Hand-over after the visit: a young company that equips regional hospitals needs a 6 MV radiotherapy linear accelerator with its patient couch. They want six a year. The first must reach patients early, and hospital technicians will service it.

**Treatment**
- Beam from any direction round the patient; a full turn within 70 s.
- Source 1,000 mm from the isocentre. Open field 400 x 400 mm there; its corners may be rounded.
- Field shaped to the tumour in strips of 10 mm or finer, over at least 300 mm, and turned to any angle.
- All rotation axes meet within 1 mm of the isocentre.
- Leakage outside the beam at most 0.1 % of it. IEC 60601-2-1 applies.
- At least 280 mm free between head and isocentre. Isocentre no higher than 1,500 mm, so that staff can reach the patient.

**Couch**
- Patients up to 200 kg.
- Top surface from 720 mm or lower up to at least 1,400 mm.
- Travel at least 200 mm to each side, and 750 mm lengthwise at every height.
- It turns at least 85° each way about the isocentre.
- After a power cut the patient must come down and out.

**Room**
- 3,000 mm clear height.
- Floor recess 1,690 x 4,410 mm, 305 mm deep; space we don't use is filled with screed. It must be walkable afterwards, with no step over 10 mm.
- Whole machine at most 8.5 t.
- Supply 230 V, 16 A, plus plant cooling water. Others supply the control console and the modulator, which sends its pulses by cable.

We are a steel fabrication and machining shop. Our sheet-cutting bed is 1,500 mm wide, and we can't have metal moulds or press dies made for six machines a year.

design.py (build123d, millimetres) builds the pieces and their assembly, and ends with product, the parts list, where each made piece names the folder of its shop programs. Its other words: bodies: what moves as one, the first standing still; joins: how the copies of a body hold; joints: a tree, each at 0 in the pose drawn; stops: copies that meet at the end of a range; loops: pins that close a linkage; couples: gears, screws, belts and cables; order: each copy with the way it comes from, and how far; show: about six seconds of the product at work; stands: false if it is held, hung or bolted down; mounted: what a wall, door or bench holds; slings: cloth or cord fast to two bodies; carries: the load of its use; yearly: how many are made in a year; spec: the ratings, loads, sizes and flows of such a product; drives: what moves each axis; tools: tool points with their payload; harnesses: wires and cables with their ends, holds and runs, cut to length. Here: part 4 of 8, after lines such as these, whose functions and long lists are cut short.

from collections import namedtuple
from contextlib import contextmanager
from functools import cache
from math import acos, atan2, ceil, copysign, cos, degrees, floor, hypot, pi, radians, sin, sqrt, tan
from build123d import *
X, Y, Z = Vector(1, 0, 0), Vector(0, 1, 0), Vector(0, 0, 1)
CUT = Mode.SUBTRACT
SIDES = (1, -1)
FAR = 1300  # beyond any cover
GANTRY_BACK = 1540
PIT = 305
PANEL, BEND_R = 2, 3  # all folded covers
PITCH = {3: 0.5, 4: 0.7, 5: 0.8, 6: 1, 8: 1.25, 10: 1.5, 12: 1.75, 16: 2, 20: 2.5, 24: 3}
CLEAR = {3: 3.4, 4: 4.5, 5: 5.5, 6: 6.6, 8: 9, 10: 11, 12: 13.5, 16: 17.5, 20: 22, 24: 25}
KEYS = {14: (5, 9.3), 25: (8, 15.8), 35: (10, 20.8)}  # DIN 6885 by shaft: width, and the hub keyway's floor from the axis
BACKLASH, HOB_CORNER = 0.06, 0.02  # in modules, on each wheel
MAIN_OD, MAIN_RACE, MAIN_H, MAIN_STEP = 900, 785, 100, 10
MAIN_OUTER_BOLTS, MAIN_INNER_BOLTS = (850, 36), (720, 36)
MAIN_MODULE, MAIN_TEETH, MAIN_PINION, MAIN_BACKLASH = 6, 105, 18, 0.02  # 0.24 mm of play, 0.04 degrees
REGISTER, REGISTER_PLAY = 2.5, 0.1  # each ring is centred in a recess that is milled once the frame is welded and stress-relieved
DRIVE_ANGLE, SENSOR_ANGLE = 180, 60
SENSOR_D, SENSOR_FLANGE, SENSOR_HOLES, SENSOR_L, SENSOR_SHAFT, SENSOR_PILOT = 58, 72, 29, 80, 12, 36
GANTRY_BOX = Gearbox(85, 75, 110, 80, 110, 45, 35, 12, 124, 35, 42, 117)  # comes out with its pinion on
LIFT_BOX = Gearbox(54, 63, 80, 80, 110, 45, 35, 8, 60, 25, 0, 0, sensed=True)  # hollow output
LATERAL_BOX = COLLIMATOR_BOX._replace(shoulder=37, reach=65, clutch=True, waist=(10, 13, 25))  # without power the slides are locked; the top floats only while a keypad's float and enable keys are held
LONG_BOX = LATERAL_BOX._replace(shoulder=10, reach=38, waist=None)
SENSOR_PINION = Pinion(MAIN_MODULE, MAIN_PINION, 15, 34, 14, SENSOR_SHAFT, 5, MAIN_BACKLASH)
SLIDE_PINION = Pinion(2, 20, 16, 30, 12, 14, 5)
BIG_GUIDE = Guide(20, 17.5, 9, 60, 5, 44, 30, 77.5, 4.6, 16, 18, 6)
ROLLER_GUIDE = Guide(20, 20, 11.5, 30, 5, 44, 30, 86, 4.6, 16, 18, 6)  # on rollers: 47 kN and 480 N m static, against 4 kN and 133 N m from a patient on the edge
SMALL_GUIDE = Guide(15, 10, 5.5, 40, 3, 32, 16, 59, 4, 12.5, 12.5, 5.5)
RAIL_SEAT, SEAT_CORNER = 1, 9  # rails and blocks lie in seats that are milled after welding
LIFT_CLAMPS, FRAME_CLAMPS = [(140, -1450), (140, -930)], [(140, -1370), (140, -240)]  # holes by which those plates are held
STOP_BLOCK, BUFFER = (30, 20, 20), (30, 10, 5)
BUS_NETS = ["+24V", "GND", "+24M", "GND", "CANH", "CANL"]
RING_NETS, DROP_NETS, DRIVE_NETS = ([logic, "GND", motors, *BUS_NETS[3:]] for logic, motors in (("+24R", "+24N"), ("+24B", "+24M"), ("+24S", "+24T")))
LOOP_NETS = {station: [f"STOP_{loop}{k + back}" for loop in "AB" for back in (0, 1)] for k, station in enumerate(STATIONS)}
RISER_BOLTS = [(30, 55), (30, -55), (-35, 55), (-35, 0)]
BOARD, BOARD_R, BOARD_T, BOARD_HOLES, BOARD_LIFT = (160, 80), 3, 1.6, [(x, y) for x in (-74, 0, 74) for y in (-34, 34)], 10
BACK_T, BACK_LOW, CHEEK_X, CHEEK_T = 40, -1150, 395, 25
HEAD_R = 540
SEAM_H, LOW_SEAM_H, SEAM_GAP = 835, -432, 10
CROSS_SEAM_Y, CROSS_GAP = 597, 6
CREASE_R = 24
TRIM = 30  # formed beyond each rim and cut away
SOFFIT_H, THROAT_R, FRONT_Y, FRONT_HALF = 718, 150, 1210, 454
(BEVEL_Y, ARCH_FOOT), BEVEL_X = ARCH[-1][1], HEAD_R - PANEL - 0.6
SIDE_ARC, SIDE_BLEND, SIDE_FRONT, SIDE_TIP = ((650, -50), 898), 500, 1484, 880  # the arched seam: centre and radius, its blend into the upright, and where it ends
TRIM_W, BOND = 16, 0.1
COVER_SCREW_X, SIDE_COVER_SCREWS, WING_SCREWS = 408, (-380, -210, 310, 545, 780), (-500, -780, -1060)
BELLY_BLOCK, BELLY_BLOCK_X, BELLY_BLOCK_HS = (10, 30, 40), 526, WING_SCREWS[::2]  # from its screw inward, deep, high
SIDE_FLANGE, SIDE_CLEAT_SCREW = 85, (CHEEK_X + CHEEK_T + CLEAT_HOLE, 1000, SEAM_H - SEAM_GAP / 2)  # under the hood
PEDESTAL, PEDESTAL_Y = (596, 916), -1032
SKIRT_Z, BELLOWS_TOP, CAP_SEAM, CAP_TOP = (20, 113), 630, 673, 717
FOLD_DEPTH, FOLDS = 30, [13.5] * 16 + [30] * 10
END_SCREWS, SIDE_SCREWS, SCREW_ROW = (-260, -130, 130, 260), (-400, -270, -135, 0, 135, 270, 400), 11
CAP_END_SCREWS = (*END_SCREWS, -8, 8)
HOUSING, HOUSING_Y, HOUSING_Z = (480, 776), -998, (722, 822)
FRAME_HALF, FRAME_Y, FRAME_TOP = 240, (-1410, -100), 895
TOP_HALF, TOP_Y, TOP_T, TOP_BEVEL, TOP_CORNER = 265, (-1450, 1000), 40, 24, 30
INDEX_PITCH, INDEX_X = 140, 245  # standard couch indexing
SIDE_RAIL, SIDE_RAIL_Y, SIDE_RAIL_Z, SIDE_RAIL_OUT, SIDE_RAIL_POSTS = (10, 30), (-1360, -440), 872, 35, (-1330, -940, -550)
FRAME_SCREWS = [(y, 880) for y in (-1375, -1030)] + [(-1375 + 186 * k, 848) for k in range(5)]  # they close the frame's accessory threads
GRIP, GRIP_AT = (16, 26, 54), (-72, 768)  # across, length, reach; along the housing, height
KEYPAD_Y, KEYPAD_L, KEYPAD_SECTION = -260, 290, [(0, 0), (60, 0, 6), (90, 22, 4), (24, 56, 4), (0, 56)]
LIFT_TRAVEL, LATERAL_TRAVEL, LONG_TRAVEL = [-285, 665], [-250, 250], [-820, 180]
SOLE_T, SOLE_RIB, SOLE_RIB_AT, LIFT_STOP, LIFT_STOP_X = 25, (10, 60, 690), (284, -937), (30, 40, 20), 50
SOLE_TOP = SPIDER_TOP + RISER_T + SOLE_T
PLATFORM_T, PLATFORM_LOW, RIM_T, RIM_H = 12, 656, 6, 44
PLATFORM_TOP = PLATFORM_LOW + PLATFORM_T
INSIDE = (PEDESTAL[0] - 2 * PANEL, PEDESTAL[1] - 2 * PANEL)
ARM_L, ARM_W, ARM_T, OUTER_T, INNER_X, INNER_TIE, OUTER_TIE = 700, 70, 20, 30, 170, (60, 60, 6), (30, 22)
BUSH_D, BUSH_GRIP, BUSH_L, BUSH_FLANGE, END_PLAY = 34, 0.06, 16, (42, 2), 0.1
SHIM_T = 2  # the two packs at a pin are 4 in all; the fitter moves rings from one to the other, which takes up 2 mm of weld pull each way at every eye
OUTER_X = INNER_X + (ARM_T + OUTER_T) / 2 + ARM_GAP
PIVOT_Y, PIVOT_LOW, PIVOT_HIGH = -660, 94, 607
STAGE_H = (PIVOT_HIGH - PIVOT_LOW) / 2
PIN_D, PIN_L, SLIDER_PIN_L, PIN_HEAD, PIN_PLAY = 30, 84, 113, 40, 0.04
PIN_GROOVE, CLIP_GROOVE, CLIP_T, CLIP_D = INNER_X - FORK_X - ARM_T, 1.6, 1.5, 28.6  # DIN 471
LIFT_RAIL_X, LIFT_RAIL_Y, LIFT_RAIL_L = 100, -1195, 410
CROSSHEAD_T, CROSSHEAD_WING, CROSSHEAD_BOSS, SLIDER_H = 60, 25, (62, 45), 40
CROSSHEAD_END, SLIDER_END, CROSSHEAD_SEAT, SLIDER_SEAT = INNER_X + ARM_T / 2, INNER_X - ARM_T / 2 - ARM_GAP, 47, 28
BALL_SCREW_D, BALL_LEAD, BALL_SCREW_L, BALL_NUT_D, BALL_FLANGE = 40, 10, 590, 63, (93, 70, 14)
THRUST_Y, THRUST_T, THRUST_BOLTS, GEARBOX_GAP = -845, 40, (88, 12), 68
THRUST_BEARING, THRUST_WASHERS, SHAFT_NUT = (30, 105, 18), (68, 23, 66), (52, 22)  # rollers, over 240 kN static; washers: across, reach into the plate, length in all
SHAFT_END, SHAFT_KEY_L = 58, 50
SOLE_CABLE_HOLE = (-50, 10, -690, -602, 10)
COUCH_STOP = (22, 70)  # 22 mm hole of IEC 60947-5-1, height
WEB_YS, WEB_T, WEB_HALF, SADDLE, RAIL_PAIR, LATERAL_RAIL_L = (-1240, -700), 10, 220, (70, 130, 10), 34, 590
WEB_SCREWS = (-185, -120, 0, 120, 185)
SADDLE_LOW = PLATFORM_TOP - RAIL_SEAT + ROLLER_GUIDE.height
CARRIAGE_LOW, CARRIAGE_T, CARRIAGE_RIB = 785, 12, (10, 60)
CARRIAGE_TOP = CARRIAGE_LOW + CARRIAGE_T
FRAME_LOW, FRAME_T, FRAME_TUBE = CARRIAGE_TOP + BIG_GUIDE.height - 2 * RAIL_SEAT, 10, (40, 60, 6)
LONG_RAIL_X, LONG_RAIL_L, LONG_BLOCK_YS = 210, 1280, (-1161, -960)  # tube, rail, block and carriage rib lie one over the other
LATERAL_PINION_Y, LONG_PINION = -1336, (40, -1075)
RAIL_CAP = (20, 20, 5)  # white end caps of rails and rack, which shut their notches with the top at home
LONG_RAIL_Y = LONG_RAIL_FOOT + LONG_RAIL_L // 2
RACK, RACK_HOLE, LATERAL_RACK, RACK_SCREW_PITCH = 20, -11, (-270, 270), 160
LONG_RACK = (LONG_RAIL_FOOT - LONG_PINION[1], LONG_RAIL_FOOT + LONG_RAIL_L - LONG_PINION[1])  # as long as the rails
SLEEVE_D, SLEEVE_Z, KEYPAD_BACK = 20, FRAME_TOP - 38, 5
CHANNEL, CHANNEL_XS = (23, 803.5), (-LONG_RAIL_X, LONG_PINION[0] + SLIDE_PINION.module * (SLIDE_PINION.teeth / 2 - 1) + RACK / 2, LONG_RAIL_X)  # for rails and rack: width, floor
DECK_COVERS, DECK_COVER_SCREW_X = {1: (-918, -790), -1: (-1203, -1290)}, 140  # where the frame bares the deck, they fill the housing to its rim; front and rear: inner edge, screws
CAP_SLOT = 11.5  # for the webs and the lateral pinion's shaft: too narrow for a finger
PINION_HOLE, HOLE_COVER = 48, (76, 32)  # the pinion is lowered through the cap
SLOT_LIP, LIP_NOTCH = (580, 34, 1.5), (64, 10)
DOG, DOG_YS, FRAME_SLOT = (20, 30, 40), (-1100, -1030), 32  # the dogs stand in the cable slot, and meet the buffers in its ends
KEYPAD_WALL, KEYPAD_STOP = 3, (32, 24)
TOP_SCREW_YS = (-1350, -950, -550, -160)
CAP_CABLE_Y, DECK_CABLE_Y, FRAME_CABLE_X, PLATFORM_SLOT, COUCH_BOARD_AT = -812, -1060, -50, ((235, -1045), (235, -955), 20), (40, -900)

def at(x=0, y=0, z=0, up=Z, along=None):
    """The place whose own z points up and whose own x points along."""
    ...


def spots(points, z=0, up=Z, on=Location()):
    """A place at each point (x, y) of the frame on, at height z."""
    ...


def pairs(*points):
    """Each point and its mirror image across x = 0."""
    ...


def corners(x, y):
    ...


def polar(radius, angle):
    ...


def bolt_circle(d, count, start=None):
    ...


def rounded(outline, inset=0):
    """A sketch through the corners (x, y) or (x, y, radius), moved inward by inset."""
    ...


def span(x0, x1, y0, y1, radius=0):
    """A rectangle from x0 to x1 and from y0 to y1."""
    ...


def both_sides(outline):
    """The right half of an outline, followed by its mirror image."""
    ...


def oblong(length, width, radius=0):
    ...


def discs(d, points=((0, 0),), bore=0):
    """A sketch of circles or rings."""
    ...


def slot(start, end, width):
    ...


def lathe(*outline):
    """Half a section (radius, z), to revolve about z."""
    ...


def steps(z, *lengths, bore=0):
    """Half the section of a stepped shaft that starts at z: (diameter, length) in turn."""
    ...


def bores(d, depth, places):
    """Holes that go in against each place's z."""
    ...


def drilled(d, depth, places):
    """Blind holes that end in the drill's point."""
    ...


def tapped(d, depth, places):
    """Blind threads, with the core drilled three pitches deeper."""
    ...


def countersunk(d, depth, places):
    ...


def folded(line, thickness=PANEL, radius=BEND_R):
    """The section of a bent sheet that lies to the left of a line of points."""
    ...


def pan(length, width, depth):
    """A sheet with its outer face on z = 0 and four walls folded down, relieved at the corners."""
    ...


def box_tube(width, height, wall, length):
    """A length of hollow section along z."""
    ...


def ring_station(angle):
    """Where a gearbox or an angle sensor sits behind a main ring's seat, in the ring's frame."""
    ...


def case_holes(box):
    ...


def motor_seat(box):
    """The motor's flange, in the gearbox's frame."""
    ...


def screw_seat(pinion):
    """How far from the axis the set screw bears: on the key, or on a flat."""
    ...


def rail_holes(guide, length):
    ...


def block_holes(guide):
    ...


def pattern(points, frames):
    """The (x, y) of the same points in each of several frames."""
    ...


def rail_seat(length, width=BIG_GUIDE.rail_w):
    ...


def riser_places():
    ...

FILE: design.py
def side_cover():
    (centre, radius), low, high = SIDE_ARC, LOW_SEAM_H + SEAM_GAP / 2, SEAM_H - SEAM_GAP / 2
    back, relief = GANTRY_BACK + PANEL, PANEL + BEND_R + 1
    with BuildPart() as cover:
        extrude(Pos(Z=low) * folded([(HEAD_R, SIDE_TIP), (HEAD_R, back), (CHEEK_X + 2, back)]), high - low)
        extrude(Plane.XZ * span(HEAD_R - relief - 2, HEAD_R, high - relief, high), -back, mode=CUT)
        extrude(Plane.XZ.offset(relief - back) * folded([(HEAD_R, high - relief), (HEAD_R, high), (HEAD_R - SIDE_FLANGE, high)]), back - relief - SIDE_TIP)
        with BuildSketch(Plane.YZ) as arch:
            add(discs(2 * radius, [centre]))
            add(span(0, SIDE_FRONT, 2 * low, centre[1]))
            split(bisect_by=Plane.YZ.offset(SIDE_FRONT), keep=Keep.BOTTOM)
            fillet(arch.vertices().group_by(Axis.X)[-1].sort_by(Axis.Y)[-1], SIDE_BLEND)
        extrude(amount=HEAD_R, mode=CUT)
        add(bores(CLEAR[6], PANEL, [at(*SIDE_CLEAT_SCREW), *(at(COVER_SCREW_X, back, h, Y) for h in SIDE_COVER_SCREWS)]), mode=CUT)
    return cover.part


def make_right_side_cover():
    return side_cover()


def make_left_side_cover():
    with BuildPart() as cover:
        mirror(side_cover(), Plane.YZ)
    return cover.part


def make_back_wing():
    """Closes the belly cover from behind, beside the gantry's back plate, and carries its rear rim."""
    with BuildPart() as wing:
        extrude(rounded([(CHEEK_X + 2, -1185, 5), (HEAD_R, -1075, 60), (HEAD_R, LOW_SEAM_H - SEAM_GAP / 2, 2), (CHEEK_X + 2, LOW_SEAM_H - SEAM_GAP / 2, 2)]), PANEL / 2, both=True)
        extrude(discs(CLEAR[6], [(COVER_SCREW_X, h) for h in WING_SCREWS]), PANEL, both=True, mode=CUT)
        extrude(discs(CLEAR[5], [(BELLY_BLOCK_X, h) for h in BELLY_BLOCK_HS]), PANEL, both=True, mode=CUT)
    return wing.part


def make_dome_trim():
    with BuildPart() as trim:
        for inset, mode in ((0, Mode.ADD), (TRIM_W, CUT)):
            extrude(slot((0, 0), (0, FAR), 2 * (HEAD_R + 2 - inset)), SEAM_GAP / 2, both=True, mode=mode)
        split(bisect_by=Plane.XZ.offset(0.5 - CROSS_SEAM_Y))
    return trim.part


def make_hood_trim():
    with BuildPart() as trim:
        extrude(span(-TRIM_W / 2, TRIM_W / 2, CROSS_SEAM_Y, GANTRY_BACK), SEAM_GAP / 2, both=True)
    return trim.part


def make_belly_trim():
    outline = both_sides([(FRONT_HALF, FRONT_Y - 2, CREASE_R), (HEAD_R - 1, BEVEL_Y, 200), (HEAD_R - 1, GANTRY_BACK + TRIM)])
    with BuildPart() as trim:
        for inset, mode in ((0, Mode.ADD), (TRIM_W, CUT)):
            extrude(rounded(outline, inset), SEAM_GAP / 2, both=True, mode=mode)
        split(bisect_by=Plane.XZ.offset(-GANTRY_BACK))
    return trim.part


def scissor_span(lift=0):
    """From the fixed pivots to the sliding ones."""
    return sqrt(ARM_L ** 2 - (STAGE_H + lift / 2) ** 2)


def lift_rails(z, up):
    return [at(side * LIFT_RAIL_X, LIFT_RAIL_Y, z - RAIL_SEAT * up.Z, up, Y) for side in SIDES]


def edge_screws(size, z, ends=END_SCREWS, sides=SIDE_SCREWS, y=0):
    """Places on the four upright faces of a box."""
    return ([at(x, y + side * size[1] / 2, z, Y * side) for side in SIDES for x in ends] + [at(side * size[0] / 2, y + along, z, X * side) for side in SIDES for along in sides])


def skirt_screws(size, z, y=0):
    return edge_screws(size, z, END_SCREWS[::3], SIDE_SCREWS[::3], y)


def make_couch_sole():
    with BuildPart() as sole:
        extrude(Pos(0, PEDESTAL_Y) * oblong(*INSIDE, 10), -SOLE_T)
        extrude(span(*SOLE_CABLE_HOLE), -SOLE_T, mode=CUT)
        extrude(discs(CLEAR[6], pairs(*LIFT_CLAMPS)), -SOLE_T, mode=CUT)
        for side in SIDES:
            extrude(slot((side * 205, -1380), (side * 205, -960), 100), -SOLE_T, mode=CUT)
        extrude(discs(CLEAR[16], pattern(RISER_BOLTS, riser_places())), -SOLE_T, mode=CUT)
        for rail in lift_rails(0, Z):
            extrude(rail * rail_seat(LIFT_RAIL_L), RAIL_SEAT, mode=CUT)
            add(tapped(5, 12, spots(rail_holes(BIG_GUIDE, LIFT_RAIL_L), on=rail)), mode=CUT)
        add(tapped(4, 10, skirt_screws(INSIDE, -10, PEDESTAL_Y)), mode=CUT)
    return sole.part


def make_sole_rib():
    with BuildPart() as rib:
        extrude(oblong(*SOLE_RIB[:2]), SOLE_RIB[2] / 2, both=True)
    return rib.part


def make_lift_stop():
    with BuildPart() as block:
        extrude(oblong(*LIFT_STOP[:2]), LIFT_STOP[2])
    return block.part


def lug(height, bore, thickness):
    """A pivot's lug, with its foot height under the bore."""
    with BuildPart() as eye:
        extrude(rounded(both_sides([(45, -height), (ARM_W / 2, ARM_W / 2, 25)])), thickness / 2, both=True)
        Hole(bore / 2)
    return eye.part


def make_sole_lug():
    return lug(PIVOT_LOW - SOLE_TOP, BUSH_D, OUTER_T)


def make_platform_lug():
    return lug(PLATFORM_LOW - PIVOT_HIGH, PIN_D, ARM_T)


def scissor_arm(*sizes, thickness=ARM_T):
    with BuildPart() as arm:
        extrude(slot((0, 0), (ARM_L, 0), ARM_W), thickness / 2, both=True)
        for k, d in enumerate(sizes):
            extrude(discs(d, [(k * ARM_L / 2, 0)]), thickness, both=True, mode=CUT)
    return arm.part


def make_lower_inner_arm():
    return scissor_arm(PIN_D, PIN_D, PIN_D)


def make_upper_inner_arm():
    return scissor_arm(PIN_D, PIN_D, BUSH_D)


def make_outer_arm():
    return scissor_arm(BUSH_D, BUSH_D, BUSH_D, thickness=OUTER_T)


def make_inner_tie():
    half = INNER_X - ARM_T / 2
    with BuildPart() as tube:
        add(Pos(Z=-half) * box_tube(*INNER_TIE, 2 * half))
        add(bores(4, INNER_TIE[2], [at(INNER_TIE[0] / 2, up=X)]), mode=CUT)  # vent
    return tube.part


def make_outer_tie():
    outside, bore = OUTER_TIE
    with BuildPart() as tube:
        extrude(discs(outside, bore=bore), OUTER_X - OUTER_T / 2, both=True)
        add(bores(4, outside / 2, [at(outside / 2, up=X)]), mode=CUT)  # vent
    return tube.part


def make_pivot_bush():
    with BuildPart() as bush:
        revolve(steps(-BUSH_FLANGE[1], BUSH_FLANGE, (BUSH_D + BUSH_GRIP, BUSH_L - BUSH_FLANGE[1]), bore=PIN_D + 0.06))
        chamfer(bush.faces().sort_by(Axis.Z)[-1].edges(), 0.5)
    return bush.part


def make_shim_pack():
    with BuildPart() as pack:
        extrude(discs(BUSH_FLANGE[0], bore=PIN_D + 0.1), SHIM_T)
    return pack.part


def headed_pin(length):
    r = (PIN_D - PIN_PLAY) / 2
    with BuildPart() as pin:
        revolve(lathe((0, -length), (r - 0.6, -length), (r, 1 - length), (r, 0), (PIN_HEAD / 2, 0), (PIN_HEAD / 2, 3), (PIN_HEAD / 2 - 1, 4), (0, 4)))
    return pin.part


def make_pivot_pin():
    with BuildPart() as pin:
        add(headed_pin(PIN_L))
        revolve(steps(PIN_GROOVE - CLIP_GROOVE, (PIN_D + 2, CLIP_GROOVE), bore=CLIP_D), mode=CUT)
    return pin.part


def make_slider_pin():
    return headed_pin(SLIDER_PIN_L)


def make_circlip():
    eyes = [polar(PIN_D / 2 + 1.6, side * 10.5) for side in SIDES]
    with BuildPart() as clip:
        extrude(discs(PIN_D + 4.2, [(-0.7, 0)]), CLIP_T)
        extrude(discs(5, eyes), CLIP_T)
        extrude(discs(2, eyes), CLIP_T, mode=CUT)
        Hole(CLIP_D / 2)
        extrude(span(0, PIN_D, -0.8, 0.8), CLIP_T, mode=CUT)
    return clip.part


def nut_screws():
    return corners(*polar(39, 30))


def make_crosshead():
    (wide, high), end = CROSSHEAD_BOSS, CROSSHEAD_END
    with BuildPart() as head:
        extrude(rounded(both_sides([(wide, -high, 6), (wide, -CROSSHEAD_WING, 10), (end, -CROSSHEAD_WING), (end, CROSSHEAD_WING), (wide, CROSSHEAD_WING, 10), (wide, high, 6)])), CROSSHEAD_T / 2, both=True)
        Hole(BALL_NUT_D / 2)
        add(tapped(8, 20, spots(nut_screws(), CROSSHEAD_T / 2)), mode=CUT)
        add(block_bores(CROSSHEAD_WING), mode=CUT)
        add(pin_seats(end, CROSSHEAD_SEAT), mode=CUT)
    return head.part


def block_bores(half):
    return bores(CLEAR[5], 2 * half, [at(side * LIFT_RAIL_X + y, half, x, Y) for side in SIDES for x, y in block_holes(BIG_GUIDE)])


def pin_seats(end, depth):
    return drilled(PIN_D, depth, [at(side * end, up=X * side) for side in SIDES]) + bores(6, CROSSHEAD_T / 2, spots(pin_locks(end), CROSSHEAD_T / 2))


def pin_locks(end):
    return pairs((end - 12, 0))


def make_slider_bar():
    with BuildPart() as bar:
        extrude(oblong(2 * SLIDER_END, SLIDER_H), CROSSHEAD_T / 2, both=True)
        add(block_bores(SLIDER_H / 2), mode=CUT)
        add(pin_seats(SLIDER_END, SLIDER_SEAT), mode=CUT)
    return bar.part

def make_thrust_plate():
    """Its own x points up, as the lift gearbox's."""
    with BuildPart() as plate:
        extrude(rounded([(SOLE_TOP - PIVOT_LOW, -80), (62, -60, 10), (62, 110, 10), (SOLE_TOP - PIVOT_LOW, 130)]), THRUST_T)
        Hole(THRUST_WASHERS[0] / 2 + 1)
        extrude(discs(THRUST_BEARING[1] + REGISTER_PLAY), REGISTER, mode=CUT)
        add(tapped(8, 20, spots(bolt_circle(*THRUST_BOLTS), REGISTER, -Z)), mode=CUT)
        add(tapped(8, 20, spots(case_holes(LIFT_BOX), up=-Z)), mode=CUT)
    return plate.part


def make_gearbox_spacer():
    with BuildPart() as tube:
        extrude(discs(16, bore=9), GEARBOX_GAP)
    return tube.part


def make_thrust_bearing():
    _, outside, width = THRUST_BEARING
    with BuildPart() as ring:
        extrude(discs(outside, bore=42.1), width)
        extrude(discs(CLEAR[8], bolt_circle(*THRUST_BOLTS)), width, mode=CUT)
    return ring.part


def make_thrust_inner_ring():
    """The inner ring with a roller cage and a shaft washer on each side of the outer ring."""
    (bore, _, width), (across, reach, length) = THRUST_BEARING, THRUST_WASHERS
    with BuildPart() as ring:
        revolve(steps(-reach, (across, reach - 0.03), (42, width + 0.06), (across, length - reach - width - 0.03), bore=bore))
    return ring.part


def make_shaft_nut():
    d, height = SHAFT_NUT
    with BuildPart() as ring:
        extrude(discs(d, bore=THRUST_BEARING[0]), height)
        extrude([Rot(Z=90 * k) * span(d / 2 - 2, d, -2.5, 2.5).face() for k in range(4)], height, mode=CUT)
    return ring.part


def make_ball_screw():
    (width, floor), end, shoulder = KEYS[LIFT_BOX.shaft], -GEARBOX_GAP - SHAFT_END, REGISTER + THRUST_WASHERS[1]
    journal = THRUST_WASHERS[2] + SHAFT_NUT[1] + 1
    with BuildPart() as screw:
        revolve(steps(end, (LIFT_BOX.shaft - 0.02, shoulder - end - journal), (THRUST_BEARING[0], journal), (BALL_SCREW_D, BALL_SCREW_L - shoulder)))
        extrude(Pos(Z=end + 5) * span(floor - 7.3, floor, -width / 2, width / 2), SHAFT_KEY_L, mode=CUT)
    return screw.part


def make_shaft_key():
    with BuildPart() as key:
        extrude(oblong(SHAFT_KEY_L, KEYS[LIFT_BOX.shaft][0] - 0.02), 7)
    return key.part


def make_ball_nut():
    across, flats, thick = BALL_FLANGE
    with BuildPart() as body:
        revolve(steps(-CROSSHEAD_T, (BALL_NUT_D - 0.1, CROSSHEAD_T), (across, thick), (58, 35), bore=BALL_SCREW_D + 0.1))  # nut, flange, safety nut
        extrude(oblong(across + 2, flats), across, both=True, mode=Mode.INTERSECT)
        extrude(discs(CLEAR[8], nut_screws()), thick, mode=CUT)
    return body.part


def make_skirt():
    depth = SKIRT_Z[1] - SKIRT_Z[0]
    with BuildPart() as skirt:
        add(pan(*PEDESTAL, depth))
        extrude(oblong(PEDESTAL[0] - 2 * FOLD_DEPTH - 16, PEDESTAL[1] - 2 * FOLD_DEPTH - 16, 10), -PANEL, mode=CUT)
        add(bores(CLEAR[4], PANEL, skirt_screws(PEDESTAL, SOLE_TOP - 10 - SKIRT_Z[1])), mode=CUT)
        add(bores(COUCH_STOP[0] + 0.3, PANEL, [at(0, -PEDESTAL[1] / 2, COUCH_STOP[1] - SKIRT_Z[1], -Y)]), mode=CUT)
    return skirt.part


def make_bellows():
    levels, z = [(0, FOLD_DEPTH)], 0
    for fold in FOLDS:
        levels += [(z + fold / 2, 0), (z + fold, FOLD_DEPTH)]
        z += fold
    levels.append((PLATFORM_LOW - SKIRT_Z[1], FOLD_DEPTH))
    with BuildPart() as bellows:
        for wall, mode in ((0, Mode.ADD), (5, CUT)):
            loft([Pos(Z=z) * oblong(PEDESTAL[0] - 2 * (inward + wall), PEDESTAL[1] - 2 * (inward + wall)) for z, inward in levels], ruled=True, mode=mode)
    return bellows.part


def lateral_rails():
    return [at(0, y + side * RAIL_PAIR, PLATFORM_TOP - RAIL_SEAT) for y in WEB_YS for side in SIDES]


def lateral_rack_place():
    return at(0, LATERAL_PINION_Y - SLIDE_PINION.module * SLIDE_PINION.teeth / 2, PLATFORM_TOP + RACK / 2)


def long_rack_place():
    return at(LONG_PINION[0] + SLIDE_PINION.module * SLIDE_PINION.teeth / 2, LONG_PINION[1], FRAME_LOW - RACK / 2, along=Y)


def rack_holes(start, end):
    count = (end - start - 40) // RACK_SCREW_PITCH + 1
    return [((start + end) / 2 + (k - (count - 1) / 2) * RACK_SCREW_PITCH, RACK_HOLE) for k in range(count)]


def rack(start, end):
    """Teeth toward +y, the pitch line on y = 0 and a gap on x = 0."""
    m = SLIDE_PINION.module
    half, lean = (pi / 2 + BACKLASH) * m / 2, tan(radians(20))
    gap = both_sides([(-half - m * lean, m), (1.25 * m * lean - half, -1.25 * m)])
    teeth = [(k * pi * m + x, y) for k in range(floor(start / pi / m), ceil(end / pi / m) + 1) for x, y in gap]
    with BuildPart() as bar:
        with BuildSketch(Plane.XY.offset(-RACK / 2)):
            Polygon((teeth[0][0], m - RACK), (teeth[-1][0], m - RACK), *teeth[::-1], align=None)
            add(span(start, end, -RACK, RACK), mode=Mode.INTERSECT)
            add(discs(CLEAR[5], rack_holes(start, end)), mode=CUT)
        extrude(amount=RACK)
    return bar.part


def make_lateral_rack():
    return rack(*LATERAL_RACK)


def make_long_rack():
    """Its screws lie flush, so that nothing on its underside catches a finger."""
    with BuildPart() as bar:
        add(rack(*LONG_RACK))
        add(countersunk(5, RACK, spots(rack_holes(*LONG_RACK), -RACK / 2, -Z)), mode=CUT)
    return bar.part


def make_platform():
    with BuildPart() as plate:
        extrude(Pos(0, PEDESTAL_Y) * oblong(*INSIDE, 6), PLATFORM_T)
        extrude(discs(5, pattern(rail_holes(BIG_GUIDE, LIFT_RAIL_L), lift_rails(0, Z)) + pattern(rail_holes(ROLLER_GUIDE, LATERAL_RAIL_L), lateral_rails())
                      + pattern(rack_holes(*LATERAL_RACK), [lateral_rack_place()])), PLATFORM_T, mode=CUT)
        extrude(slot(*PLATFORM_SLOT), PLATFORM_T, mode=CUT)
        extrude(discs(CLEAR[6], pairs(*LIFT_CLAMPS)), PLATFORM_T, mode=CUT)
        for rail in lift_rails(0, -Z):
            extrude(rail * rail_seat(LIFT_RAIL_L), RAIL_SEAT, mode=CUT)
        for rail in lateral_rails():
            extrude(Pos(Z=-PLATFORM_LOW) * rail * rail_seat(PEDESTAL[0]), RAIL_SEAT, mode=CUT)
        add(tapped(4, 10, edge_screws(INSIDE, CAP_SEAM - SCREW_ROW - PLATFORM_LOW, y=PEDESTAL_Y)), mode=CUT)
    return plate.part


def rim_bar(length, screws):
    with BuildPart() as bar:
        extrude(span(-length / 2, length / 2, 0, RIM_H), -RIM_T)
        extrude(discs(4, [(x, CAP_SEAM + SCREW_ROW - PLATFORM_TOP) for x in screws]), -RIM_T, mode=CUT)
    return bar.part


def make_side_rim():
    half = RAIL_PAIR + ROLLER_GUIDE.width / 2 + 0.5
    with BuildPart() as rim:
        add(Pos(Z=RIM_T / 2) * rim_bar(INSIDE[1] - 20, SIDE_SCREWS))
        for y in WEB_YS:  # the blocks run into these windows
            extrude(Pos(y - PEDESTAL_Y) * oblong(2 * half, 2 * (SADDLE_LOW - PLATFORM_TOP), 1), RIM_T, both=True, mode=CUT)
    return rim.part


def make_end_rim():
    return rim_bar(INSIDE[0] - 20, CAP_END_SCREWS)


def corner_panel(size, height):
    """One side and one end of a box; two of them close it."""
    x, y = size[0] / 2, size[1] / 2
    with BuildPart() as panel:
        extrude(folded([(x, PANEL + 0.3 - y), (x, y), (-x, y)]), height)
    return panel.part


def make_cap_band():
    with BuildPart() as band:
        add(corner_panel(PEDESTAL, CAP_SEAM - 0.5 - BELLOWS_TOP))
        add(bores(CLEAR[4], PANEL, edge_screws(PEDESTAL, CAP_SEAM - SCREW_ROW - BELLOWS_TOP)), mode=CUT)
    return band.part


def make_cap():
    reach = LATERAL_TRAVEL[1]
    with BuildPart() as cap:
        add(pan(*PEDESTAL, CAP_TOP - CAP_SEAM - 0.5))
        for y in WEB_YS:
            extrude(Pos(0, y - PEDESTAL_Y) * oblong(2 * reach + SADDLE[0] - 6, CAP_SLOT, 2), -PANEL, mode=CUT)
        for y, half, width in ((LATERAL_PINION_Y, reach + 1, CAP_SLOT), (CAP_CABLE_Y, reach + 5, 44)):
            extrude(slot((-half, y - PEDESTAL_Y), (half, y - PEDESTAL_Y), width), -PANEL, mode=CUT)
        extrude(discs(PINION_HOLE, [(0, LATERAL_PINION_Y - PEDESTAL_Y)]), -PANEL, mode=CUT)
        add(bores(CLEAR[4], PANEL, edge_screws(PEDESTAL, CAP_SEAM + SCREW_ROW - CAP_TOP, CAP_END_SCREWS)), mode=CUT)
    return cap.part


def make_slot_lip():
    """Two of them close the cap's cable slot against fingers, and give way to the cable."""
    length, width, thickness = SLOT_LIP
    with BuildPart() as lip:
        extrude(span(-length / 2, length / 2, 0.2, width, 2), thickness)
        extrude(oblong(LIP_NOTCH[0], 2 * LIP_NOTCH[1], 2), thickness, mode=CUT)
    return lip.part


def make_hole_cover():
    """Two of them narrow the pinion's hole to the width of its slot."""
    with BuildPart() as cover:
        extrude(span(-HOLE_COVER[0] / 2, HOLE_COVER[0] / 2, CAP_SLOT / 2, CAP_SLOT / 2 + HOLE_COVER[1], 3), PANEL)
    return cover.part


def saddle_screws():
    return pattern(block_holes(BIG_GUIDE), [Pos(0, side * RAIL_PAIR) for side in SIDES])


def make_saddle():
    with BuildPart() as saddle:
        extrude(oblong(*SADDLE[:2], 5), SADDLE[2])
        extrude(discs(CLEAR[5], saddle_screws()), SADDLE[2], mode=CUT)
    return saddle.part


def make_carriage_web():
    foot = SADDLE_LOW + SADDLE[2]
    neck, shoulder, top = SADDLE[0] / 2 - 5, HOUSING_Z[0] - foot, CARRIAGE_LOW - foot
    with BuildPart() as web:
        extrude(rounded(both_sides([(neck, 0), (neck, shoulder, 4), (WEB_HALF, shoulder + 25, 6), (WEB_HALF, top)])), WEB_T / 2, both=True)
        extrude(discs(24, pairs((77, top - LATERAL_BOX.depth / 2))), WEB_T, both=True, mode=CUT)
        add(tapped(6, 16, [at(x, top, 0, Y) for x in WEB_SCREWS]), mode=CUT)
    return web.part


def lateral_drive_place():
    return at(0, LATERAL_PINION_Y, CARRIAGE_LOW - LATERAL_BOX.depth, -Z, -X)


def long_drive_place():
    return at(*LONG_PINION, CARRIAGE_LOW, along=-Y)


def long_blocks():
    return [at(side * LONG_RAIL_X, y, CARRIAGE_T - RAIL_SEAT, along=Y) for side in SIDES for y in LONG_BLOCK_YS]


def long_block_screws():
    return pattern(block_holes(BIG_GUIDE), long_blocks())


def housing_screws(size, z, y=0):
    return edge_screws(size, z, (-180, 180), (-350, -100, 100, 350), y)


def make_carriage_deck():
    size = (HOUSING[0] - 2 * PANEL, HOUSING[1] - 2 * PANEL)
    with BuildPart() as deck:
        extrude(Pos(0, HOUSING_Y) * oblong(*size, 6), CARRIAGE_T)
        extrude(discs(LONG_BOX.pilot + 0.4, [LONG_PINION]), CARRIAGE_T, mode=CUT)
        extrude(discs(LATERAL_BOX.pilot - 4, [(0, LATERAL_PINION_Y)]), CARRIAGE_T, mode=CUT)  # for the output encoder
        for block in long_blocks():
            extrude(block * rail_seat(BIG_GUIDE.length, BIG_GUIDE.width), RAIL_SEAT, mode=CUT)
        extrude(discs(5, pattern(case_holes(LONG_BOX), [lateral_drive_place(), long_drive_place()])), CARRIAGE_T, mode=CUT)
        extrude(discs(20, [(FRAME_CABLE_X, DECK_CABLE_Y)]), CARRIAGE_T, mode=CUT)
        add(tapped(3, 7, spots(BOARD_HOLES, on=at(*COUCH_BOARD_AT, up=-Z))), mode=CUT)
        extrude(discs(CLEAR[5], long_block_screws()), CARRIAGE_T, mode=CUT)
        add(countersunk(6, CARRIAGE_T, spots([(x, y) for x in WEB_SCREWS for y in WEB_YS], CARRIAGE_T)), mode=CUT)
        extrude(discs(6, deck_cover_screws()), CARRIAGE_T, mode=CUT)
        add(tapped(4, 10, housing_screws(size, CARRIAGE_T / 2, HOUSING_Y)), mode=CUT)
    return deck.part


def make_carriage_rib():
    (width, height), middle = CARRIAGE_RIB, sum(WEB_YS) / 2
    with BuildPart() as rib:
        extrude(oblong(width, height), (WEB_YS[1] - WEB_YS[0] - WEB_T) / 2 - 2, both=True)
        add(bores(8, width, [at(width / 2, GRIP_AT[1] - CARRIAGE_LOW + height / 2, middle - HOUSING_Y + side * GRIP_AT[0], X) for side in SIDES]), mode=CUT)
    return rib.part


def make_hand_grip():
    """By it the floating carriage is pushed across."""
    d, length, reach = GRIP
    with BuildPart() as grip:
        revolve(steps(-CARRIAGE_RIB[0], (8, CARRIAGE_RIB[0]), (10, (HOUSING[0] - CARRIAGE_RIB[0]) / 2 - LONG_RAIL_X + reach - length), (d, length)))
        fillet(grip.edges().sort_by(Axis.Z)[-1], 5)
    return grip.part


def make_stop_dog():
    with BuildPart() as dog:
        extrude(oblong(*DOG[:2]), DOG[2])
    return dog.part


def channels():
    """The ways of rails and rack through the housing, seen along the couch."""
    width, floor = CHANNEL
    return [Plane.XZ * span(x - width / 2, x + width / 2, floor, FRAME_TOP).face() for x in CHANNEL_XS]


def carriage_panel(side):
    """One side of the housing with its front (1) or rear (-1) end. Both rise to a narrow seam under the frame."""
    with BuildPart() as panel:
        add(corner_panel(HOUSING, HOUSING_Z[1] - HOUSING_Z[0]))
        extrude([at(z=-HOUSING_Z[0], along=X * side) * way for way in channels()], HOUSING[1], both=True, mode=CUT)
        add(bores(CLEAR[4], PANEL, housing_screws(HOUSING, CARRIAGE_LOW + CARRIAGE_T / 2 - HOUSING_Z[0])), mode=CUT)
        add(bores(12, PANEL, [at(HOUSING[0] / 2, GRIP_AT[0], GRIP_AT[1] - HOUSING_Z[0], X)]), mode=CUT)
    return panel.part


def make_carriage_panel():
    return carriage_panel(1)


def make_rear_carriage_panel():
    return carriage_panel(-1)


def deck_cover_screws():
    return pairs(*((DECK_COVER_SCREW_X, y) for _, y in DECK_COVERS.values()))


def deck_cover(side):
    half, ends = HOUSING[0] / 2 - PANEL - 0.3, sorted((DECK_COVERS[side][0], HOUSING_Y + side * (HOUSING[1] / 2 - PANEL - 0.3)))
    thickness = HOUSING_Z[1] - CARRIAGE_TOP
    with BuildPart() as cover:
        extrude(span(-half, half, *ends, BEND_R), thickness)
        extrude([Pos(0, HOUSING_Y, -CARRIAGE_TOP) * way for way in channels()], HOUSING[1], both=True, mode=CUT)
        add(countersunk(6, thickness, spots(deck_cover_screws(), thickness)), mode=CUT)
    return cover.part


def make_front_deck_cover():
    return deck_cover(1)


def make_rear_deck_cover():
    return deck_cover(-1)


def make_rail_cap():
    with BuildPart() as cap:
        extrude(oblong(*RAIL_CAP[:2], 1), RAIL_CAP[2])
    return cap.part


def long_rails():
    return [at(side * LONG_RAIL_X, LONG_RAIL_Y, FRAME_LOW + RAIL_SEAT, -Z, Y) for side in SIDES]


def frame_slot_ends():
    return [y - travel - side * (DOG[1] / 2 + BUFFER[2]) for side, y, travel in zip(SIDES, DOG_YS, LONG_TRAVEL[::-1])]


def make_frame_floor():
    with BuildPart() as plate:
        extrude(span(-FRAME_HALF, FRAME_HALF, *FRAME_Y, 2), FRAME_T)
        extrude(Pos(FRAME_CABLE_X) * span(-FRAME_SLOT / 2, FRAME_SLOT / 2, *frame_slot_ends(), 1), FRAME_T, mode=CUT)
        extrude(discs(CLEAR[6], pairs(*FRAME_CLAMPS)), FRAME_T, mode=CUT)
        for rail in long_rails():
            extrude(Pos(Z=-FRAME_LOW) * rail * rail_seat(FRAME_Y[1] - FRAME_Y[0] + 4), RAIL_SEAT, mode=CUT)
        extrude(discs(5, pattern(rail_holes(BIG_GUIDE, LONG_RAIL_L), long_rails()) + pattern(rack_holes(*LONG_RACK), [long_rack_place()])), FRAME_T, mode=CUT)
        extrude(discs(20, [(x, y) for x in WEB_SCREWS for y in WEB_YS] + deck_cover_screws()), FRAME_T, mode=CUT)  # for the driver
    return plate.part


def frame_tube(side):
    """Its own z runs from the couch's head end to its foot."""
    width, height, wall = FRAME_TUBE
    start = FRAME_Y[1] - FRAME_T
    outer = lambda y, z: at(side * width / 2, z - FRAME_TOP + height / 2, start - y, X * side)
    with BuildPart() as tube:
        add(box_tube(*FRAME_TUBE, start - FRAME_Y[0] - FRAME_T))
        add(bores(6, wall, [at(0, height / 2, start - y, Y) for y in TOP_SCREW_YS]), mode=CUT)
        add(bores(6, wall, [outer(y, SIDE_RAIL_Z) for y in SIDE_RAIL_POSTS]), mode=CUT)
        add(bores(4, wall, [outer(*screw) for screw in FRAME_SCREWS]), mode=CUT)
        add(bores(5, wall, [outer(KEYPAD_Y + along, FRAME_TOP - 20) for along in (-100, 100)]), mode=CUT)
        add(bores(SLEEVE_D, width, [outer(KEYPAD_Y, SLEEVE_Z)]), mode=CUT)
    return tube.part


def make_right_frame_tube():
    return frame_tube(1)


def make_left_frame_tube():
    return frame_tube(-1)


def make_cable_sleeve():
    with BuildPart() as sleeve:
        revolve(steps(-FRAME_TUBE[0], (SLEEVE_D - 0.1, FRAME_TUBE[0]), (SLEEVE_D + 4, 2), bore=SLEEVE_D - 2))
    return sleeve.part


def make_frame_end():
    with BuildPart() as end:
        extrude(oblong(2 * FRAME_HALF, FRAME_TUBE[1], 2), -FRAME_T)
    return end.part


def top_screws():
    return pairs(*((FRAME_HALF - FRAME_TUBE[0] / 2, y) for y in TOP_SCREW_YS))


def index_holes():
    return pairs(*((INDEX_X, y) for y in range(TOP_Y[1] - INDEX_PITCH, TOP_Y[0] + INDEX_PITCH, -INDEX_PITCH)))


def make_couch_top():
    with BuildPart() as board:
        extrude(span(-TOP_HALF, TOP_HALF, *TOP_Y, TOP_CORNER), TOP_T)
        chamfer(board.faces().sort_by(Axis.Z)[0].edges(), TOP_BEVEL)
        add(countersunk(6, TOP_T, spots(top_screws(), TOP_T)), mode=CUT)
        add(bores(6, 8, spots(index_holes(), TOP_T)), mode=CUT)
    return board.part


def make_side_rail():
    with BuildPart() as rail:
        extrude(span(*SIDE_RAIL_Y, -SIDE_RAIL[1] / 2, SIDE_RAIL[1] / 2), SIDE_RAIL[0])
        add(countersunk(6, SIDE_RAIL[0], spots([(y, 0) for y in SIDE_RAIL_POSTS], SIDE_RAIL[0])), mode=CUT)
    return rail.part


def make_rail_spacer():
    with BuildPart() as spacer:
        extrude(discs(22, bore=CLEAR[6]), SIDE_RAIL_OUT)
    return spacer.part


def keypad_face():
    """The middle of the housing's sloping face; its own x runs along the couch."""
    low, high = (Vector(corner[:2]) for corner in KEYPAD_SECTION[2:4])
    return at(*(low + high) / 2, (high - low).cross(Z).normalized(), Z)


def keypad_stop(side):
    """On the end toward the gantry"""
    return at(*KEYPAD_STOP, -side * KEYPAD_L / 2, Z * -side)


def keypad_housing(side):
    with BuildPart() as housing:
        extrude(rounded(KEYPAD_SECTION), KEYPAD_L / 2, both=True)
        extrude(rounded(KEYPAD_SECTION, KEYPAD_WALL), KEYPAD_L / 2 - KEYPAD_WALL, both=True, mode=CUT)
        extrude(span(0, KEYPAD_BACK, 0, KEYPAD_SECTION[-1][1]), KEYPAD_L / 2, both=True)
        extrude(keypad_face() * oblong(KEYPAD_L - 50, 54, 4), -4, mode=CUT)
        add(bores(CLEAR[5], KEYPAD_BACK, [at(KEYPAD_BACK, 40, along, X) for along in (-100, 100)]), mode=CUT)
        add(bores(SLEEVE_D, KEYPAD_BACK, [at(KEYPAD_BACK, SLEEVE_Z - FRAME_TOP + FRAME_TUBE[1], 0, X)]), mode=CUT)
        add(bores(COUCH_STOP[0] + 0.3, KEYPAD_WALL, [keypad_stop(side)]), mode=CUT)
    return housing.part


def make_keypad_housing():
    return keypad_housing(1)


def make_left_keypad_housing():
    return keypad_housing(-1)


def make_keypad():
    with BuildPart() as pad:
        extrude(oblong(KEYPAD_L - 36, 64, 5), 1.5)
        extrude(oblong(KEYPAD_L - 52, 52, 4), -6)
        extrude([Pos(x, y) * oblong(20, 16, 3).face() for x in range(-105, 106, 30) for y in (-13, 13)], 2.5)
    return pad.part


# What each piece is, where its copies go, what they move with, and the order in which they are fitted
pieces, places, bodies, joins, order, fitted = {}, {}, {"base": []}, [], [[]], []
joints, couples, loops, stops, drives = [], [], [], [], []
LIFT_OFF = 150  # how far a piece moves straight, at the end of its way in
STEEL, SHEET_STEEL, ALLOY, SHEET_ALLOY = "mild steel S235", "steel DC01", "aluminium 6061-T6", "aluminium 5052-H32"
WHITE, FRAME, BLACK = "#e9e4d6 paint", "#8d939a paint", "black paint"
FASTENERS = {"Cap screw": "ISO4762", "Button screw": "ISO7380", "Sunk screw": "ISO10642", "Set screw": "ISO4026", "Hex bolt": "ISO4017", "Tie rod": "ROD", "Nut": "ISO4032", "Washer": "ISO7089", "Dowel": "ISO2338"}


def made(material, finish, *names):
    for name in names:
        pieces[name] = {"folder": name.lower().replace(" ", "_"), "material": material, "finish": finish}


def bought(name, what, finish, grams, material="steel", **more):
    pieces[name] = {"bought": what, "finish": finish, "material": material, "grams": grams, **more}


def point(place, x=0, y=0, z=0):
    return (place * Pos(x, y, z)).position


def heading(place, way=Z):
    return point(place, *way) - place.position


def threads(d, depth, mouths, pitch=None, male=False):
    """The threads of a bought unit, going in against each mouth's z."""
    return [{"male": male, "d": d, "pitch": pitch or PITCH[d], "from": mouth.position, "to": point(mouth, z=-depth)} for mouth in mouths]


def place_of(copy):
    name, _, number = copy.rpartition("-")
    return places[name][int(number) - 1]


def lay(name, body, place):
    """Adds a copy to a body and gives its name."""
    places.setdefault(name, []).append(place)
    fitted.append(f"{name}-{len(places[name])}")
    bodies.setdefault(body, []).append(fitted[-1])
    return fitted[-1]


def put(names, way, travel=LIFT_OFF):
    """The next step of assembly: way is the side that it comes from, or a list of moves from its place outward."""
    order[-1].append({"put": names, "path": way} if isinstance(way, list) else {"put": names, "from": way, "travel": travel})


def join(kind, names, others):
    """Joins each copy to the nearest of the others."""
    for name in names:
        joins.append([name, min(others, key=lambda other: (place_of(other).position - place_of(name).position).length), kind])


def fit(name, body, where, way=None, travel=LIFT_OFF, **joined):
    """Fits a copy at each place, coming from way or along its own z."""
    where = where if isinstance(where, list) else [where]
    names = [lay(name, body, place) for place in where]
    by_way = {}
    for copy, place in zip(names, where):
        by_way.setdefault(0 if way else tuple(round(v, 6) + 0 for v in heading(place)), []).append(copy)
    for own, step in by_way.items():
        put(step, way or Vector(own), travel)
    for kind, others in joined.items():
        join(kind, names, others)
    return names


def fasten(name, body, where, way=None):  # screws of rings, drives, rails and jaws, and all inside the gantry, take threadlocker, which is not listed
    kind, _, size = name.rpartition(" ")
    pieces[name] = {"bought": f"{FASTENERS[kind]} {size}"}
    return fit(name, body, where, way, int(size.partition("x")[2] or 30) + 5)


def fasten_sideways(name, body, where, aside, *further):
    """Screws with little room over their heads: those of each side are brought in across the machine."""
    for side in SIDES:
        own = [place for place in where if (place.position.X > -1) == (side > 0)]
        fasten(name, body, own, [heading(own[0]) * (int(name.rpartition("x")[2]) + 15), X * side * aside, *further])


@contextmanager
def bench(name, way, travel=LIFT_OFF):
    """What is fitted inside is built aside, and then goes in as one."""
    order.append([])
    yield
    built = order.pop()
    order[-1].append({"group": name, "steps": built})
    put(["@" + name], way, travel)


def over_pit(spot):
    """A point of the room, counted from the pit's floor."""
    return Vector(spot) + Z * PIT


def hinge(name, on, moves, place, **more):
    joints.append({"name": name, "type": "hinge", "on": on, "moves": moves, "at": over_pit(place.position), "axis": heading(place), **more})


def slide(name, on, moves, place, travel, **more):
    joints.append({"name": name, "type": "slide", "on": on, "moves": moves, "at": over_pit(place.position), "axis": heading(place), "range": travel, **more})


def copies(name, shape):
    return [Pos(Z=PIT) * place * shape for place in places[name]]


MAIN_RING = "sealed four-point slewing ring bearing 900 x 100, inner teeth module 6"
bought("Main outer ring", MAIN_RING, WHITE, 80000)
bought("Main inner ring", MAIN_RING, "steel", 116000, threads=threads(20, 35, spots(bolt_circle(*MAIN_INNER_BOLTS), MAIN_H)))
bought("Main lip seal", MAIN_RING, "black rubber", 140, "rubber NBR")
ANGLE_SENSOR = "absolute multi-turn CAN encoder with two-pole geared end switches, 24 V"
bought("Angle sensor", ANGLE_SENSOR, "#d9b21c paint", 550, "aluminium")
bought("Angle sensor shaft", ANGLE_SENSOR, "steel", 130)
made("steel C45", "blackened steel", "Drive pinion", "Collimator pinion", "Slide pinion")
made("acetal (POM)", "white plastic", "Sensor pinion")
made(STEEL, FRAME, "Stop block")
made("rubber NR", "black rubber", "Buffer")


def fit_gearbox(axis, body, box, place, ratio, motor, kg, screw=None, from_back=True, turn=0, way=None):
    """A worm gearbox with its servo. Its output and its rotor are bodies of their own."""
    name, seat, (gears, servo) = axis.capitalize(), place * motor_seat(box) * Rot(Z=turn), kg
    parts = [("gear case", body, place, "#3f5f8a paint", 0.8 * gears), ("gear output", f"{axis} output", place, "steel", 0.2 * gears), ("motor stator", body, seat, BLACK, 0.55 * servo),
             ("motor rotor", f"{axis} rotor", seat, "steel", 0.27 * servo), ("motor brake", body, seat * Pos(Z=box.stator), "aluminium", 0.15 * servo),
             ("motor encoder", body, seat * Pos(Z=box.stator + box.brake), "#b3261e plastic", 0.03 * servo),
             *[("output encoder", body, place * at(z=-box.depth, up=-Z), "#b3261e plastic", 0.02)] * box.sensed]
    fittings = "spring brake" + ", spring-closed output clutch that 24 V opens" * box.clutch + ", absolute output encoder" * box.sensed
    for part, _, _, finish, mass in parts:
        bought(f"{name} {part}", f"{axis} {'two-stage ' * (ratio > 100)}worm gearbox {ratio}:1 with {motor}, {fittings} and multi-turn motor encoder", finish, round(1000 * mass))
    _, output, stator, rotor, *_ = unit = [lay(f"{name} {part}", on, where) for part, on, where, _, _ in parts]
    put(unit, way or heading(place) * (-1 if from_back else 1))
    if box.tapped:
        pieces[f"{name} gear case"]["threads"] = threads(box.screw, box.tapped, spots(case_holes(box)))
    else:
        fasten(screw, body, spots(case_holes(box), -box.depth, -Z, place) if from_back else spots(case_holes(box), on=place))
    hinge(f"{axis} output", body, f"{axis} output", place)
    hinge(f"{axis} rotor", body, f"{axis} rotor", seat)
    couples.append({"follows": f"{axis} rotor", "drive": f"{axis} output", "ratio": ratio, "between": [rotor, output], "unit": True})
    return [stator, rotor]


def fit_pinion(name, body, p, place, way, length, further=None):
    wheel = fit(name, body, place, way)
    fasten(f"Set screw M{p.screw}x{length}", body, place * at(screw_seat(p) + length, 0, p.face + p.hub_l / 2, X), further and [heading(place, X) * 2 * length, *further])
    return wheel[0]


def fit_ring_pinion(axis, part, name, p, station, length, ring):
    wheel = fit_pinion(name, f"{axis} {part}", p, station * Pos(Z=GANTRY_BOX.shoulder), heading(station), length)
    couples.append({"follows": f"{axis} {part}", "drive": axis, "ratio": MAIN_TEETH / MAIN_PINION, "between": [wheel, ring]})


def fit_main_ring(axis, frame):
    """A slewing ring in its recess, with its angle sensor."""
    sensor, way = frame * ring_station(SENSOR_ANGLE), heading(frame)
    put([lay("Angle sensor", "base", sensor), lay("Angle sensor shaft", f"{axis} sensor", sensor)], -way)
    fasten("Cap screw M6x16", "base", spots(corners(SENSOR_HOLES, SENSOR_HOLES), -6, -Z, sensor))
    ring = lay("Main inner ring", axis, frame)
    put([lay("Main outer ring", "base", frame), ring, lay("Main lip seal", "base", frame * Pos(Z=MAIN_H - MAIN_STEP))], way)
    fasten("Cap screw M20x90", "base", spots(bolt_circle(*MAIN_OUTER_BOLTS), MAIN_H - MAIN_STEP - 21, on=frame))
    hinge(f"{axis} sensor", "base", f"{axis} sensor", sensor)
    fit_ring_pinion(axis, "sensor", "Sensor pinion", SENSOR_PINION, sensor, 12, ring)
    return ring


def fit_rail(name, body, guide, length, place, riders, screw, way=None):
    """A rail with its blocks, each given as (body, place along the rail)."""
    what = f"linear {'roller ' * (guide is ROLLER_GUIDE)}guide, profile rail size {guide.rail_w} x {length} with sealed blocks"
    bought(f"{name} rail", what, "steel", round(0.0063 * guide.rail_w * guide.rail_h * length))
    bought(f"{name} block", what, "steel", {BIG_GUIDE: 300, ROLLER_GUIDE: 420, SMALL_GUIDE: 90}[guide], threads=threads(guide.screw, guide.thread, spots(block_holes(guide), guide.height)))
    blocks, holes = {lay(f"{name} block", rider, place * Pos(x)): x for rider, x in riders}, rail_holes(guide, length)
    put([lay(f"{name} rail", body, place), *blocks], way or heading(place))
    covered = {hole: block for hole in holes for block, x in blocks.items() if abs(hole[0] - x) < guide.length / 2 + guide.screw}
    fasten(screw, body, spots([hole for hole in holes if hole not in covered], guide.grip, on=place))
    for hole, block in covered.items():
        fasten(screw, body, spots([hole], guide.grip, on=place))
        row = [other for other, x in blocks.items() if abs(x - blocks[block]) < 1.1 * guide.length]  # blocks that stand end to end are pushed aside together, toward the rail's middle
        shift = copysign(guide.length, blocks[block] - hole[0]) if row == [block] else copysign(2.2 * guide.length, -hole[0])
        order[-1][-1]["aside"] = {other: heading(place, X) * shift for other in row}


# Supply rails and what hangs on them
#   230 V 16 A   mains inlet, two poles of the breaker, terminal block: cooler, heater supply, and the backup supply
#   230 V 10 A   backup supply, whose battery brings the couch down and out after a power cut, and the breaker's other two poles, so that one handle makes all dead: power supply and contactor
#   230 V 8 A    contactor: the servo drives of gantry, turntable and lift; one cable each for motor, brake and encoders
#   +24V 6.5 A   power supply, fuse F1 (7.5 A) of the interlock board, 1.5 mm2 to the arm's motion board. There it branches:
#                +24B (4 A, 0.5 mm2) to screen, dose channel 1, ion pump, lamp, frequency control and the heater supply's control; +24R (5 A, 0.75 and 0.5 mm2) to the collimator's boards and leaves
#   +24S 2.5 A   fuse F4 (3 A): the couch's motion board, keypads and float clutches, which therefore open after a stop too, drive logic, angle sensors, safety relay
#   +24D 0.2 A   fuse F5 (0.5 A): dose channel 2 alone, which the console sets and reads on a pair of its own
#   +24M 9.5 A   fuse F2 (10 A) and two relays, 1.5 mm2: either the bridges and brakes of both slides (6.5 A) or those of collimator, tuner and beam blocks, of which three at most climb at a time (8.3 A).
#                Its branches: +24T (3 A, 0.75 mm2) to brakes and safe-torque-off inputs of the servo drives; +24N (6.3 A, 0.75 mm2) to the slip ring; +24K (1 A, 0.34 mm2) to each board's brakes
#   heaters      heater supply, through the pulse transformer's bifilar windings and both cores of each cathode lead: gun 6.3 V 3 A; magnetron 8.5 V 9 A in standby,
#                which the frequency control runs back over CAN by the forward power that it measures, to nothing at the full 4.5 kW
#   earth        inlet, terminal block: each 230 V unit, and a welded boss on the stand, its side panels, its doors, the gantry and the couch
#   stop loops   two, through the buttons on stand, skirt and both keypads, the end switches of gantry and turntable, and the console, to the safety relay. It drops the contactor
#                and +24M, so that all brakes close, and opens both beam loops; the console's reset passes the mirror contacts of contactor and relay K1.
#                While it is held, the override key bridges the end switches alone and opens beam loop B: the axis is driven back and the couch lowered, on mains or battery
#   beam loops   A: safety relay, the cooler's flow and temperature contact, dose channel 1, gas pressure, reflected power; B: safety relay, dose channel 2, override key.
#                Either stops the modulator, as do the room's door and key at the console
#   pulses       from the modulator's own cabinet: pulse socket, pulse transformer (330 A, 10 A rms), magnetron and gun; the screens of both cathode leads are earthed at the transformer's tank
#   frequency    the circulator's two couplers feed the frequency control, which steers the tuner motor through the arm's motion board
#   CAN          125 kbit/s, a star that is terminated at its hub, the interlock board
bought("Tie saddle", "heavy-duty cable tie saddle 28 x 28 for two M4 screws", "black plastic", 2, "PA6-GF30")
bought("Tie mount", "adhesive cable tie mount 28 x 28", "black plastic", 2, "PA6")
made(STEEL, FRAME, "Tie bar", "Cable mast")
made("stainless steel 304", "stainless steel", "Earth boss")
harnesses, INTERLOCK = [], "Interlock board-1"


def cable(kind, d, nets, amps):
    """A kind of cable whose cores join like pins; a pin without a net stays empty."""
    colours = ("red", "blue", "brown", "black", "white", "green", "yellow", "grey", "pink", "violet", "orange", "white-green", "white-yellow", "white-grey", "white-blue")
    return {"kind": kind, "d": d, "cores": [[net, str(pin), str(pin), "green-yellow" if net == "PE" else colour, load] for pin, (net, colour, load) in enumerate(zip(nets, colours, amps), 1) if net and load]}


def motor_nets(k):
    """Motor, brake, the supply, clock and data of the encoders, which are chained, and clutch."""
    return [f"MA{k}", f"MB{k}", "+24K", f"LOW{k}", "+3V3", "GND", f"A{k}", f"B{k}", "+24B", "LOW4"]


def motor_cable(k, amps, brake, clutch=False):
    return cable(f"{6 + 2 * (brake + clutch)}x0.34 cable", 5.2 + 0.8 * brake + 0.6 * clutch, motor_nets(k), [amps] * 2 + [0.25 * brake] * 2 + [0.02] * 4 + [0.25 * clutch] * 2)


def servo_cable(k, encoders=1):
    data = [f"DSL{k}{which}{pole}" for which in "AB"[:encoders] for pole in "+-"]
    return cable(f"{6 + len(data)}x0.75 screened robot cable", 9, [f"U{k}", f"V{k}", f"W{k}", "PE", f"BRAKE{k}+", f"BRAKE{k}-", *data], [4, 4, 4, 0.01, 0.4, 0.4] + [0.1] * len(data))


def control_cable(nets):
    count = sum(map(bool, nets))
    return cable(f"{count}x0.25 robot cable, twisted pairs", round(3.8 + count / 4, 1), nets, [0.3] * len(nets))


def pair_cable(*nets):
    return cable("2x0.5 robot cable", 4.8, nets, [0.45, 0.45])


TRUNK = cable("6x1.5 screened robot cable, twisted pairs", 9.5, BUS_NETS, [6.3, 7.3, 8.3, 7.3, 0.05, 0.05])
COUCH_TRUNK = cable("10x0.25 screened robot cable, twisted pairs", 8.5, ["+24S>+24V", *BUS_NETS[1:], *LOOP_NETS["keypads"]], [0.8, 3.4, 6.5, 3.4] + [0.05] * 6)
for core in COUCH_TRUNK["cores"][1:4]:
    core[3] += " 1.5 mm2"
TO_RING, FROM_RING = (cable("6x0.75 screened robot cable, twisted pairs", 8, nets, [3.5, 4, 4.5, 4, 0.05, 0.05])
                      for nets in (RING_NETS, [ring if ring == drop else f"{ring}>{drop}" for ring, drop in zip(RING_NETS, DROP_NETS)]))
DRIVE_BUS = cable("6x0.75 cable, twisted pairs", 7, DRIVE_NETS, [1, 1.1, 1.2, 1.1, 0.05, 0.05])
DROP = cable("4x0.5 robot cable, twisted pairs", 5.6, DROP_NETS, [1.7, 1.7, 0, 0, 0.05, 0.05])
HOSE, PULSE = {"kind": "PU hose 10x8, torsion-rated for robots", "d": 10}, {"kind": "silicone high-voltage coax robot cable", "d": 9, "amps": 10}
CATHODE_LEAD, GUN_LEAD = (cable(f"2x1.5 screened silicone high-voltage cable {kilovolts} kV", d, [f"{tube} CATHODE", f"{tube} HEATER"], [amps] * 2)
                          for tube, kilovolts, d, amps in (("MAGNETRON", 60, 14, 10), ("GUN", 30, 9, 3)))

GAS_HOSE, PROBE_LEAD = {"kind": "PU hose 6x4", "d": 6}, {"kind": "RG316 coax", "d": 2.5, "amps": 0.1}
HEATER_MAINS = {"kind": "3x1.5 robot cable 600 V", "d": 7.5, "cores": [[pole, pole, pole, colour, amps] for pole, colour, amps in (("L", "brown", 0.6), ("N", "blue", 0.6), ("PE", "green-yellow", 0))]}
LIVE, EARTHED = ["L", "N"], ["L", "N", "PE"]


def end(copy, by, place, **more):
    """Where a lead leaves a unit: along the z of a place in the unit's own frame."""
    mouth = place_of(copy) * place
    return {"on": copy, "by": by, "at": mouth.position, "out": heading(mouth), "row": heading(mouth, X), **more}


def header(board, number, **more):
    return {"board": board, "ref": f"J{number}", "keyed": "by label and cut length", **more}
